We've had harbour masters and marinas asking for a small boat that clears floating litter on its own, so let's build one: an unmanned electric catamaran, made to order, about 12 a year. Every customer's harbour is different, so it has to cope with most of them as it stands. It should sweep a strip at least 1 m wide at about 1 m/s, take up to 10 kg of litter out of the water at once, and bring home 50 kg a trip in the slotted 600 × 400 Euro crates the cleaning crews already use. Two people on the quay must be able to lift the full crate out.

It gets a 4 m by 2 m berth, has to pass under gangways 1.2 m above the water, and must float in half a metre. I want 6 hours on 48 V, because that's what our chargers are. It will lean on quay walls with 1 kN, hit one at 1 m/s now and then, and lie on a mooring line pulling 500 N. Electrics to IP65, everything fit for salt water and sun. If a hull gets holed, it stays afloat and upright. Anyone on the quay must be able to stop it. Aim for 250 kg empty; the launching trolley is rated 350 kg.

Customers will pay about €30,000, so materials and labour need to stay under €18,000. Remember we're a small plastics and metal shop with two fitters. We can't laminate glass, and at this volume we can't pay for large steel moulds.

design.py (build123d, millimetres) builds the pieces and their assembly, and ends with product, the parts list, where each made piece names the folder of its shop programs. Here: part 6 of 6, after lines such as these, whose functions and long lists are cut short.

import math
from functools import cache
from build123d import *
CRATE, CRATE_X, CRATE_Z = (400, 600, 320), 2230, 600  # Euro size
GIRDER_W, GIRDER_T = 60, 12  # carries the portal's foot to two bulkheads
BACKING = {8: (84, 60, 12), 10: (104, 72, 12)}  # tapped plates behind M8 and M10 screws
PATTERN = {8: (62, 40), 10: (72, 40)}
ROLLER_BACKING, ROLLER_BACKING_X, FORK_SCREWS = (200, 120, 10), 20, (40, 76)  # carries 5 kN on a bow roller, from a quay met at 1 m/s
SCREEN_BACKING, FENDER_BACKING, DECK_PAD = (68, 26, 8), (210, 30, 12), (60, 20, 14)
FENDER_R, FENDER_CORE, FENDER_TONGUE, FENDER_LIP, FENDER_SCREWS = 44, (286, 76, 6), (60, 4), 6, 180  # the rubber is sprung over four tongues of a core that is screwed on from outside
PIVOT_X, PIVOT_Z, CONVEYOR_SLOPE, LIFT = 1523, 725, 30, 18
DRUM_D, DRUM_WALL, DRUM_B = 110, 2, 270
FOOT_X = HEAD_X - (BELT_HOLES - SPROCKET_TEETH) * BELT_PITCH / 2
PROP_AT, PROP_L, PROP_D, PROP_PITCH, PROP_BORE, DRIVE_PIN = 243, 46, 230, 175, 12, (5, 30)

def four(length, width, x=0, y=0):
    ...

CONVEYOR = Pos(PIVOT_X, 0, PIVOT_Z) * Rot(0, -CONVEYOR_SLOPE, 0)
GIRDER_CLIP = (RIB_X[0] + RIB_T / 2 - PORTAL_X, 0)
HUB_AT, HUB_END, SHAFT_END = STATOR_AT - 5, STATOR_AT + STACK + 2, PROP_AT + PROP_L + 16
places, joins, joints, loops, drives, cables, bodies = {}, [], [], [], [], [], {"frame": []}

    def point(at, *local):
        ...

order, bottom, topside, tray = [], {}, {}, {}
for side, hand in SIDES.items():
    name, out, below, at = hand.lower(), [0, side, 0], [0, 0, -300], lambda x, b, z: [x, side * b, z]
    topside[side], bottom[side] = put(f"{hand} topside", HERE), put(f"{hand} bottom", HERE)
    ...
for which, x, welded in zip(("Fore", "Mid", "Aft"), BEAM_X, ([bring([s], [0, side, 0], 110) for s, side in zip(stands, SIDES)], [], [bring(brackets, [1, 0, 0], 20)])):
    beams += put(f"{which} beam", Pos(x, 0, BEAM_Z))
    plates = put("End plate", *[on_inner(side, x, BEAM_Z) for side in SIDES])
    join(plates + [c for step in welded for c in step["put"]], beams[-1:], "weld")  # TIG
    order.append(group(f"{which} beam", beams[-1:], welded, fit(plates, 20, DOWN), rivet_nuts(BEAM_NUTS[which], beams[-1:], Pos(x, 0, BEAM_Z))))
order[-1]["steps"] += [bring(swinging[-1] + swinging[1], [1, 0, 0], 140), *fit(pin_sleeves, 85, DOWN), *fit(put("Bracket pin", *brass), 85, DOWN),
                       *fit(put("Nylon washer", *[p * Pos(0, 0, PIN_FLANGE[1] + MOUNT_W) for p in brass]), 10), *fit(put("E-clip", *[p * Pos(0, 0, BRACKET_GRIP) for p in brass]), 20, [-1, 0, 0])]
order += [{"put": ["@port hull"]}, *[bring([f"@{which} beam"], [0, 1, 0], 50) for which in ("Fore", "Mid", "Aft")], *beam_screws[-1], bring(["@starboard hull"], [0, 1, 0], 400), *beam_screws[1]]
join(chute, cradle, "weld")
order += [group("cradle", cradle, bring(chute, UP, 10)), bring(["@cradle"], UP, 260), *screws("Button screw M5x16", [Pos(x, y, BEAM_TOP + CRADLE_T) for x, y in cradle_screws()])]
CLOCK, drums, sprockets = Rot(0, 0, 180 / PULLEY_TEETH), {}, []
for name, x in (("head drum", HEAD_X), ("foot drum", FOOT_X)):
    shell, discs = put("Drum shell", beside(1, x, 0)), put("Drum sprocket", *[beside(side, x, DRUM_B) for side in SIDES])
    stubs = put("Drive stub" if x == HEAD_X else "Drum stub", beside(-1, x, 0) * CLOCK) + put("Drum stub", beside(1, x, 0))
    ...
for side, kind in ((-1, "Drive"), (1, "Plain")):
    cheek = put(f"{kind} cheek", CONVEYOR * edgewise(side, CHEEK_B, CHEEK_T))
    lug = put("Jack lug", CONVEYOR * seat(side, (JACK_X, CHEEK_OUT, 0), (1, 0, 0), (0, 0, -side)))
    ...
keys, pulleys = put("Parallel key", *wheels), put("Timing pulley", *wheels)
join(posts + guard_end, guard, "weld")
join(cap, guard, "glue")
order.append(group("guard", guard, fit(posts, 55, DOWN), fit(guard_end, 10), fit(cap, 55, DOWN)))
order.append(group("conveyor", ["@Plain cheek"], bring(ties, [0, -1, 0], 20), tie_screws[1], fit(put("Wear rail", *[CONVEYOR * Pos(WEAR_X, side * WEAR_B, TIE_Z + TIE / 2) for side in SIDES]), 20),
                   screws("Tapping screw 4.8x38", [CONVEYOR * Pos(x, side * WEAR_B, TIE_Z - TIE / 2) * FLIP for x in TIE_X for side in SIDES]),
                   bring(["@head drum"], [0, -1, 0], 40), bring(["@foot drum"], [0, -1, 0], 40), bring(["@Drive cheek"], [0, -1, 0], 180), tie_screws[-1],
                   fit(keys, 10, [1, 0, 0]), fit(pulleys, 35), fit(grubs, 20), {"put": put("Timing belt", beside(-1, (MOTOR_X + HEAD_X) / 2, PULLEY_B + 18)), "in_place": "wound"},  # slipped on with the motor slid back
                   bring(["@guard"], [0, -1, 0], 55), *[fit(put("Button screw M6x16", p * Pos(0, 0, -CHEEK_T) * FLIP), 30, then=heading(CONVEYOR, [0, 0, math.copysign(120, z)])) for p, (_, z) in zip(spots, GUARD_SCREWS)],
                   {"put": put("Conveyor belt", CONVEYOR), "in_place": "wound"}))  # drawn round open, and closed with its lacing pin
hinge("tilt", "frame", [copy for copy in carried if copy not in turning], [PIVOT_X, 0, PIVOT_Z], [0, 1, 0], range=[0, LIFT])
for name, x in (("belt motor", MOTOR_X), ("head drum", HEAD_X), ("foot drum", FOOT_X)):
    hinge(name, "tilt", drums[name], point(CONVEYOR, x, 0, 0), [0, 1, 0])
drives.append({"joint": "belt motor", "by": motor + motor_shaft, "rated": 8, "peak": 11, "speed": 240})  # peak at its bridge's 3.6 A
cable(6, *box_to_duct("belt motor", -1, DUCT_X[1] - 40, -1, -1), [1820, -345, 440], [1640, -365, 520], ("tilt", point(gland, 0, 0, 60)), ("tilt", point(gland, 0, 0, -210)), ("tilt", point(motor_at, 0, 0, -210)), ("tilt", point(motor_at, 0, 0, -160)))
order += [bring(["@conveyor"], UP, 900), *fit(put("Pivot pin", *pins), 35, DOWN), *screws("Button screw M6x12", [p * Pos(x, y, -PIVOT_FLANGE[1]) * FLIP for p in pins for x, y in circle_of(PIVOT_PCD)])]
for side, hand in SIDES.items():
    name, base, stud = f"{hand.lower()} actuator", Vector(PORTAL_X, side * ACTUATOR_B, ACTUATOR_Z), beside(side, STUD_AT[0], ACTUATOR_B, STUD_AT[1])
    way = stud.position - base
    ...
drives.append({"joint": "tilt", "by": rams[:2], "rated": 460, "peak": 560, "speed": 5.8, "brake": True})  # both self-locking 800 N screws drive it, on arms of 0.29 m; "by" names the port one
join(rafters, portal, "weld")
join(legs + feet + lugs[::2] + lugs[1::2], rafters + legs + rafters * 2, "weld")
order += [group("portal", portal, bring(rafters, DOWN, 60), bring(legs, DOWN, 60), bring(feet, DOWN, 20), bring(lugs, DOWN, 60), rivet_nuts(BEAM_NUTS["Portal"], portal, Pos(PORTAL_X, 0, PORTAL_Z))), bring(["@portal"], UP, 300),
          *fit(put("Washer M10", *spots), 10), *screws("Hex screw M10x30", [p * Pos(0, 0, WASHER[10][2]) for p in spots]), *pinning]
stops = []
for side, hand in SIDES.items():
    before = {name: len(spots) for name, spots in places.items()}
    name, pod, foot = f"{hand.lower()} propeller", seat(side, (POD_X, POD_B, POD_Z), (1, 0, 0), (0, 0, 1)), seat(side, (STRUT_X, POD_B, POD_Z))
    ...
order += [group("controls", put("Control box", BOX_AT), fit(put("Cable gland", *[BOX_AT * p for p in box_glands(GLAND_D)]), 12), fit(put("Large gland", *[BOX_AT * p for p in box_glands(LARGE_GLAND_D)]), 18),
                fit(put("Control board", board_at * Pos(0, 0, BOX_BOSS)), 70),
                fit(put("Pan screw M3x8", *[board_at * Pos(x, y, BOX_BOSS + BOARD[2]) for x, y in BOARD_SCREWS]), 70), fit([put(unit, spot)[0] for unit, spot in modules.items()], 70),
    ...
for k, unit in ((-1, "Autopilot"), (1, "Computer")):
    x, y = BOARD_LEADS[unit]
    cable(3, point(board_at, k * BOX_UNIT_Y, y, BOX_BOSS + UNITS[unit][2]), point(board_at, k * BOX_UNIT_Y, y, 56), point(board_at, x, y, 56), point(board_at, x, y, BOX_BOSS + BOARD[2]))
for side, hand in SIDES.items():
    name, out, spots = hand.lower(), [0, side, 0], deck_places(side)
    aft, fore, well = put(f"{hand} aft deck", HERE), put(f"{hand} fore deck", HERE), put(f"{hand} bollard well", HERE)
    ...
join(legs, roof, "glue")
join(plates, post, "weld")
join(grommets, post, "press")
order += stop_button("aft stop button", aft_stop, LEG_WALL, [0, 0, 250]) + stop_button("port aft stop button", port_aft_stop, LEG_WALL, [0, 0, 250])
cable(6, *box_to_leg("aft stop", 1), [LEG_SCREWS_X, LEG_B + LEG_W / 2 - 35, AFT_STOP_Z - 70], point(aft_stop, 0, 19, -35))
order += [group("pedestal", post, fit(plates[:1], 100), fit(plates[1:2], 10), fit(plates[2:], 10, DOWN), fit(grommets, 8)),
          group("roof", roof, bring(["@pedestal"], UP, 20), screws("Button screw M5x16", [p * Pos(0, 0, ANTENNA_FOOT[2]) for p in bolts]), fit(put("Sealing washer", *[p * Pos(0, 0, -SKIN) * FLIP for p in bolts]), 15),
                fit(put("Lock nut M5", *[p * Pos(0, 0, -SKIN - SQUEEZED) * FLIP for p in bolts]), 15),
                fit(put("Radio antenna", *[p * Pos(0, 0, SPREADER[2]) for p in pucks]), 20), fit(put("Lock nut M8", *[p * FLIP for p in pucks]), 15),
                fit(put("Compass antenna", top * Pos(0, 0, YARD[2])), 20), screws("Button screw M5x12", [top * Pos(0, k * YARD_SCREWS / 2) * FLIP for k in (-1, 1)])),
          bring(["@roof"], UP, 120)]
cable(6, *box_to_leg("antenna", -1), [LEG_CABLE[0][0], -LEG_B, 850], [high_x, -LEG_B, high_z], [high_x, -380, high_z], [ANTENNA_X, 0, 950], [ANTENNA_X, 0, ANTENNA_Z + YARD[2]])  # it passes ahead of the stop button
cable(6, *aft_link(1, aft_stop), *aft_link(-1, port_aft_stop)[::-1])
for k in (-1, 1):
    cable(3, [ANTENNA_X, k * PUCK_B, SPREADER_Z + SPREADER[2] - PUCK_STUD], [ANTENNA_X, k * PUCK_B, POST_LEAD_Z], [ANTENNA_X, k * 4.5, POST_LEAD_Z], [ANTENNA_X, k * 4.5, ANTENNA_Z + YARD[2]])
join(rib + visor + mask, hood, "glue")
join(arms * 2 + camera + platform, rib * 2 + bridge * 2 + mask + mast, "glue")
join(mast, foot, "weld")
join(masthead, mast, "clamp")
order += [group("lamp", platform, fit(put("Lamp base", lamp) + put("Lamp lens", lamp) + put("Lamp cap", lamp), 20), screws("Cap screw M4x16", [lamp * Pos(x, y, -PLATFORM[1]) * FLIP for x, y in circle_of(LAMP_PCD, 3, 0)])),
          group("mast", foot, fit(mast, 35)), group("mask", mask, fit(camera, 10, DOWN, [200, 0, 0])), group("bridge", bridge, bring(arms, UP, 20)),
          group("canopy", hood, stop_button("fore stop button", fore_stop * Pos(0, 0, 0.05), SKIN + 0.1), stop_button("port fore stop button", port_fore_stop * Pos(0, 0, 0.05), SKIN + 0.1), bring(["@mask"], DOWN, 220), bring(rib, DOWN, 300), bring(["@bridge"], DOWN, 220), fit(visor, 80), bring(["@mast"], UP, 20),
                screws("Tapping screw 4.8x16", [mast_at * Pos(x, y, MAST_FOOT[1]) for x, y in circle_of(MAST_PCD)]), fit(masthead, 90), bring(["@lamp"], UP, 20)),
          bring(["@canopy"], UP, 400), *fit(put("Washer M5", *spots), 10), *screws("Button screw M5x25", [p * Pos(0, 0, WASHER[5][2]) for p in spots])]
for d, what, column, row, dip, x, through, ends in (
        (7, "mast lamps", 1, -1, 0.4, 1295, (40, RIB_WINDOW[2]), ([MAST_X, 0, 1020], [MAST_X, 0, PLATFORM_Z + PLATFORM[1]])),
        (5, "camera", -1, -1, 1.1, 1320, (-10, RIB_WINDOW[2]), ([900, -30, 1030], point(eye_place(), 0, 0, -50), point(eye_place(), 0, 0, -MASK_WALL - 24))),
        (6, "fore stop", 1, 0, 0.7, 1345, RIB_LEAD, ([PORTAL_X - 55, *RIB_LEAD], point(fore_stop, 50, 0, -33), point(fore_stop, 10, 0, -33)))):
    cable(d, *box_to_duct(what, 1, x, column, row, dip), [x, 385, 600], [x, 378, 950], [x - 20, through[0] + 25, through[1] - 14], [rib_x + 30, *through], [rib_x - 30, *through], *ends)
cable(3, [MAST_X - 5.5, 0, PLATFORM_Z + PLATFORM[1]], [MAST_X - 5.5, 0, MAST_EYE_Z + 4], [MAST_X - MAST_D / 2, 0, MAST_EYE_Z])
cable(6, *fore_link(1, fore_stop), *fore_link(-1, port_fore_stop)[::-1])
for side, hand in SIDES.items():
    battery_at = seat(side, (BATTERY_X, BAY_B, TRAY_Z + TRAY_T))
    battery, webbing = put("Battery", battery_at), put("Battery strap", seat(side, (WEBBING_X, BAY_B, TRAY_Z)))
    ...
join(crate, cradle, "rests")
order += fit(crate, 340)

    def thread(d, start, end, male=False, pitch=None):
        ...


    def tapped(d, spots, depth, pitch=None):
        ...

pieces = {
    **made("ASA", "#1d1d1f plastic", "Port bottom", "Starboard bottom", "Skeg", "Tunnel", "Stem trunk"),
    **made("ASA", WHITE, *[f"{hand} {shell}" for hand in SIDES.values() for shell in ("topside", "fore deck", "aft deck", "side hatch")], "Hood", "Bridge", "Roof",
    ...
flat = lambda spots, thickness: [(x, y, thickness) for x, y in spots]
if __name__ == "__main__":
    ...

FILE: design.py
    for name, planned in {
        **{f"{which} backing plate": tapped(size, flat(four(*PATTERN[size]), BACKING[size][2]), BACKING[size][2]) for which, size in (("Small", 8), ("Large", 10))},
        "Roller backing plate": tapped(8, flat(four(*FORK_SCREWS), ROLLER_BACKING[2]), ROLLER_BACKING[2]),
        "Fender backing plate": tapped(8, [(k * FENDER_SCREWS / 2, 0, FENDER_BACKING[2]) for k in (-1, 1)], FENDER_BACKING[2]),
        "Portal girder": tapped(10, flat(four(*PATTERN[10][::-1]), GIRDER_T), GIRDER_T) + tapped(4, flat([GIRDER_CLIP], GIRDER_T), GIRDER_T),
        "Pod shaft": [thread(10, (0, 0, SHAFT_END), (0, 0, PROP_AT + PROP_L), True)],
    }.items():
        pieces[name]["threads"] = planned

    # Rails on the control board: 24 V, 15 A from either hull's converter, fused at both ends of the trunk, on 16 A plugs (9 A with all three motors
    # at their rating, 12 A at their peak); 5 V, 1 A from its own regulator for the controller, the autopilot and the camera.
    # Two stop relays in series feed both contactor coils and the three bridges (3.6 A each, with current and fault read back) for the port actuator,
    # the starboard actuator and the belt motor. Each relay's coil runs through its own contact in all four stop buttons, of which those to port are looped in from starboard, and both through the radio stop
    # receiver's contact and a watchdog timer that the controller must keep pulsing; the controller reads back a welded contact.
    # Each trunk cable (2 x 2.5 + 8 x 0.25 mm2) carries 24 V, the contactor coil, both throttles, the sidelight, the bilge alarm (24 V, read through a divider) and the battery's
    # data to the autopilot; each pod cable (3 x 4 + 5 x 0.14 mm2) three phases and the Hall sensors. A serial link joins computer and autopilot.
    # The mast cable feeds both lamps; the camera's and the compass bar's cables carry supply and data, and two coaxial leads join the radio in the bar
    # to its antennas. Cables of several cores are drawn as one
    product = {
        "name": "Azure Fighter litter-collecting catamaran",
        "yearly": 12,
        "pieces": pieces,
        "bodies": bodies,
        "joins": joins,
        "joints": joints,
        "stops": stops,
        "loops": loops,
        "couples": [{"follows": "head drum", "drive": "belt motor", "between": pulleys[::-1], "belt": "Timing belt-1"},
                    *[{"follows": "foot drum", "drive": "head drum", "between": [foot, head], "belt": "Conveyor belt-1"} for head, foot in zip(*sprockets)]],
        "drives": drives,
        "tools": [{"on": "Crate-1", "at": [CRATE_X, 0, CRATE_Z - CRATE[2] / 2], "payload_kg": 50}, {"on": "Conveyor belt-1", "at": point(CONVEYOR, FOOT_X / 2, 0, DRUM_D / 2), "payload_kg": 10}],
        "balances": True,
        "cables": cables,
        "order": order,
        "carries": [{"on": ["Crate-1"], "newtons": 500}],
        "show": [{"move": {"tilt": LIFT, "port propeller": 720, "starboard propeller": 720}, "seconds": 1.5},
                 {"move": {"tilt": 0, "port thruster": 1080, "starboard thruster": 1080, "port bow roller": 180, "port stern roller": 180}, "seconds": 1.5},
                 {"move": {"belt motor": 720, "port propeller": 2160, "starboard propeller": 2160, "port bow roller": 720, "port stern roller": 720}, "seconds": 3, "steady": True}],
        "spec": {"grams": 250000, "volts": 48, "ip": 65, "run_hours": 6,
                 "loads": [{"on": "Roller tread-2", "newtons": 1000, "way": [0, 1, 0]}, {"on": "Bollard post-2", "newtons": 500, "way": [1, 0, 0]}]},
    }
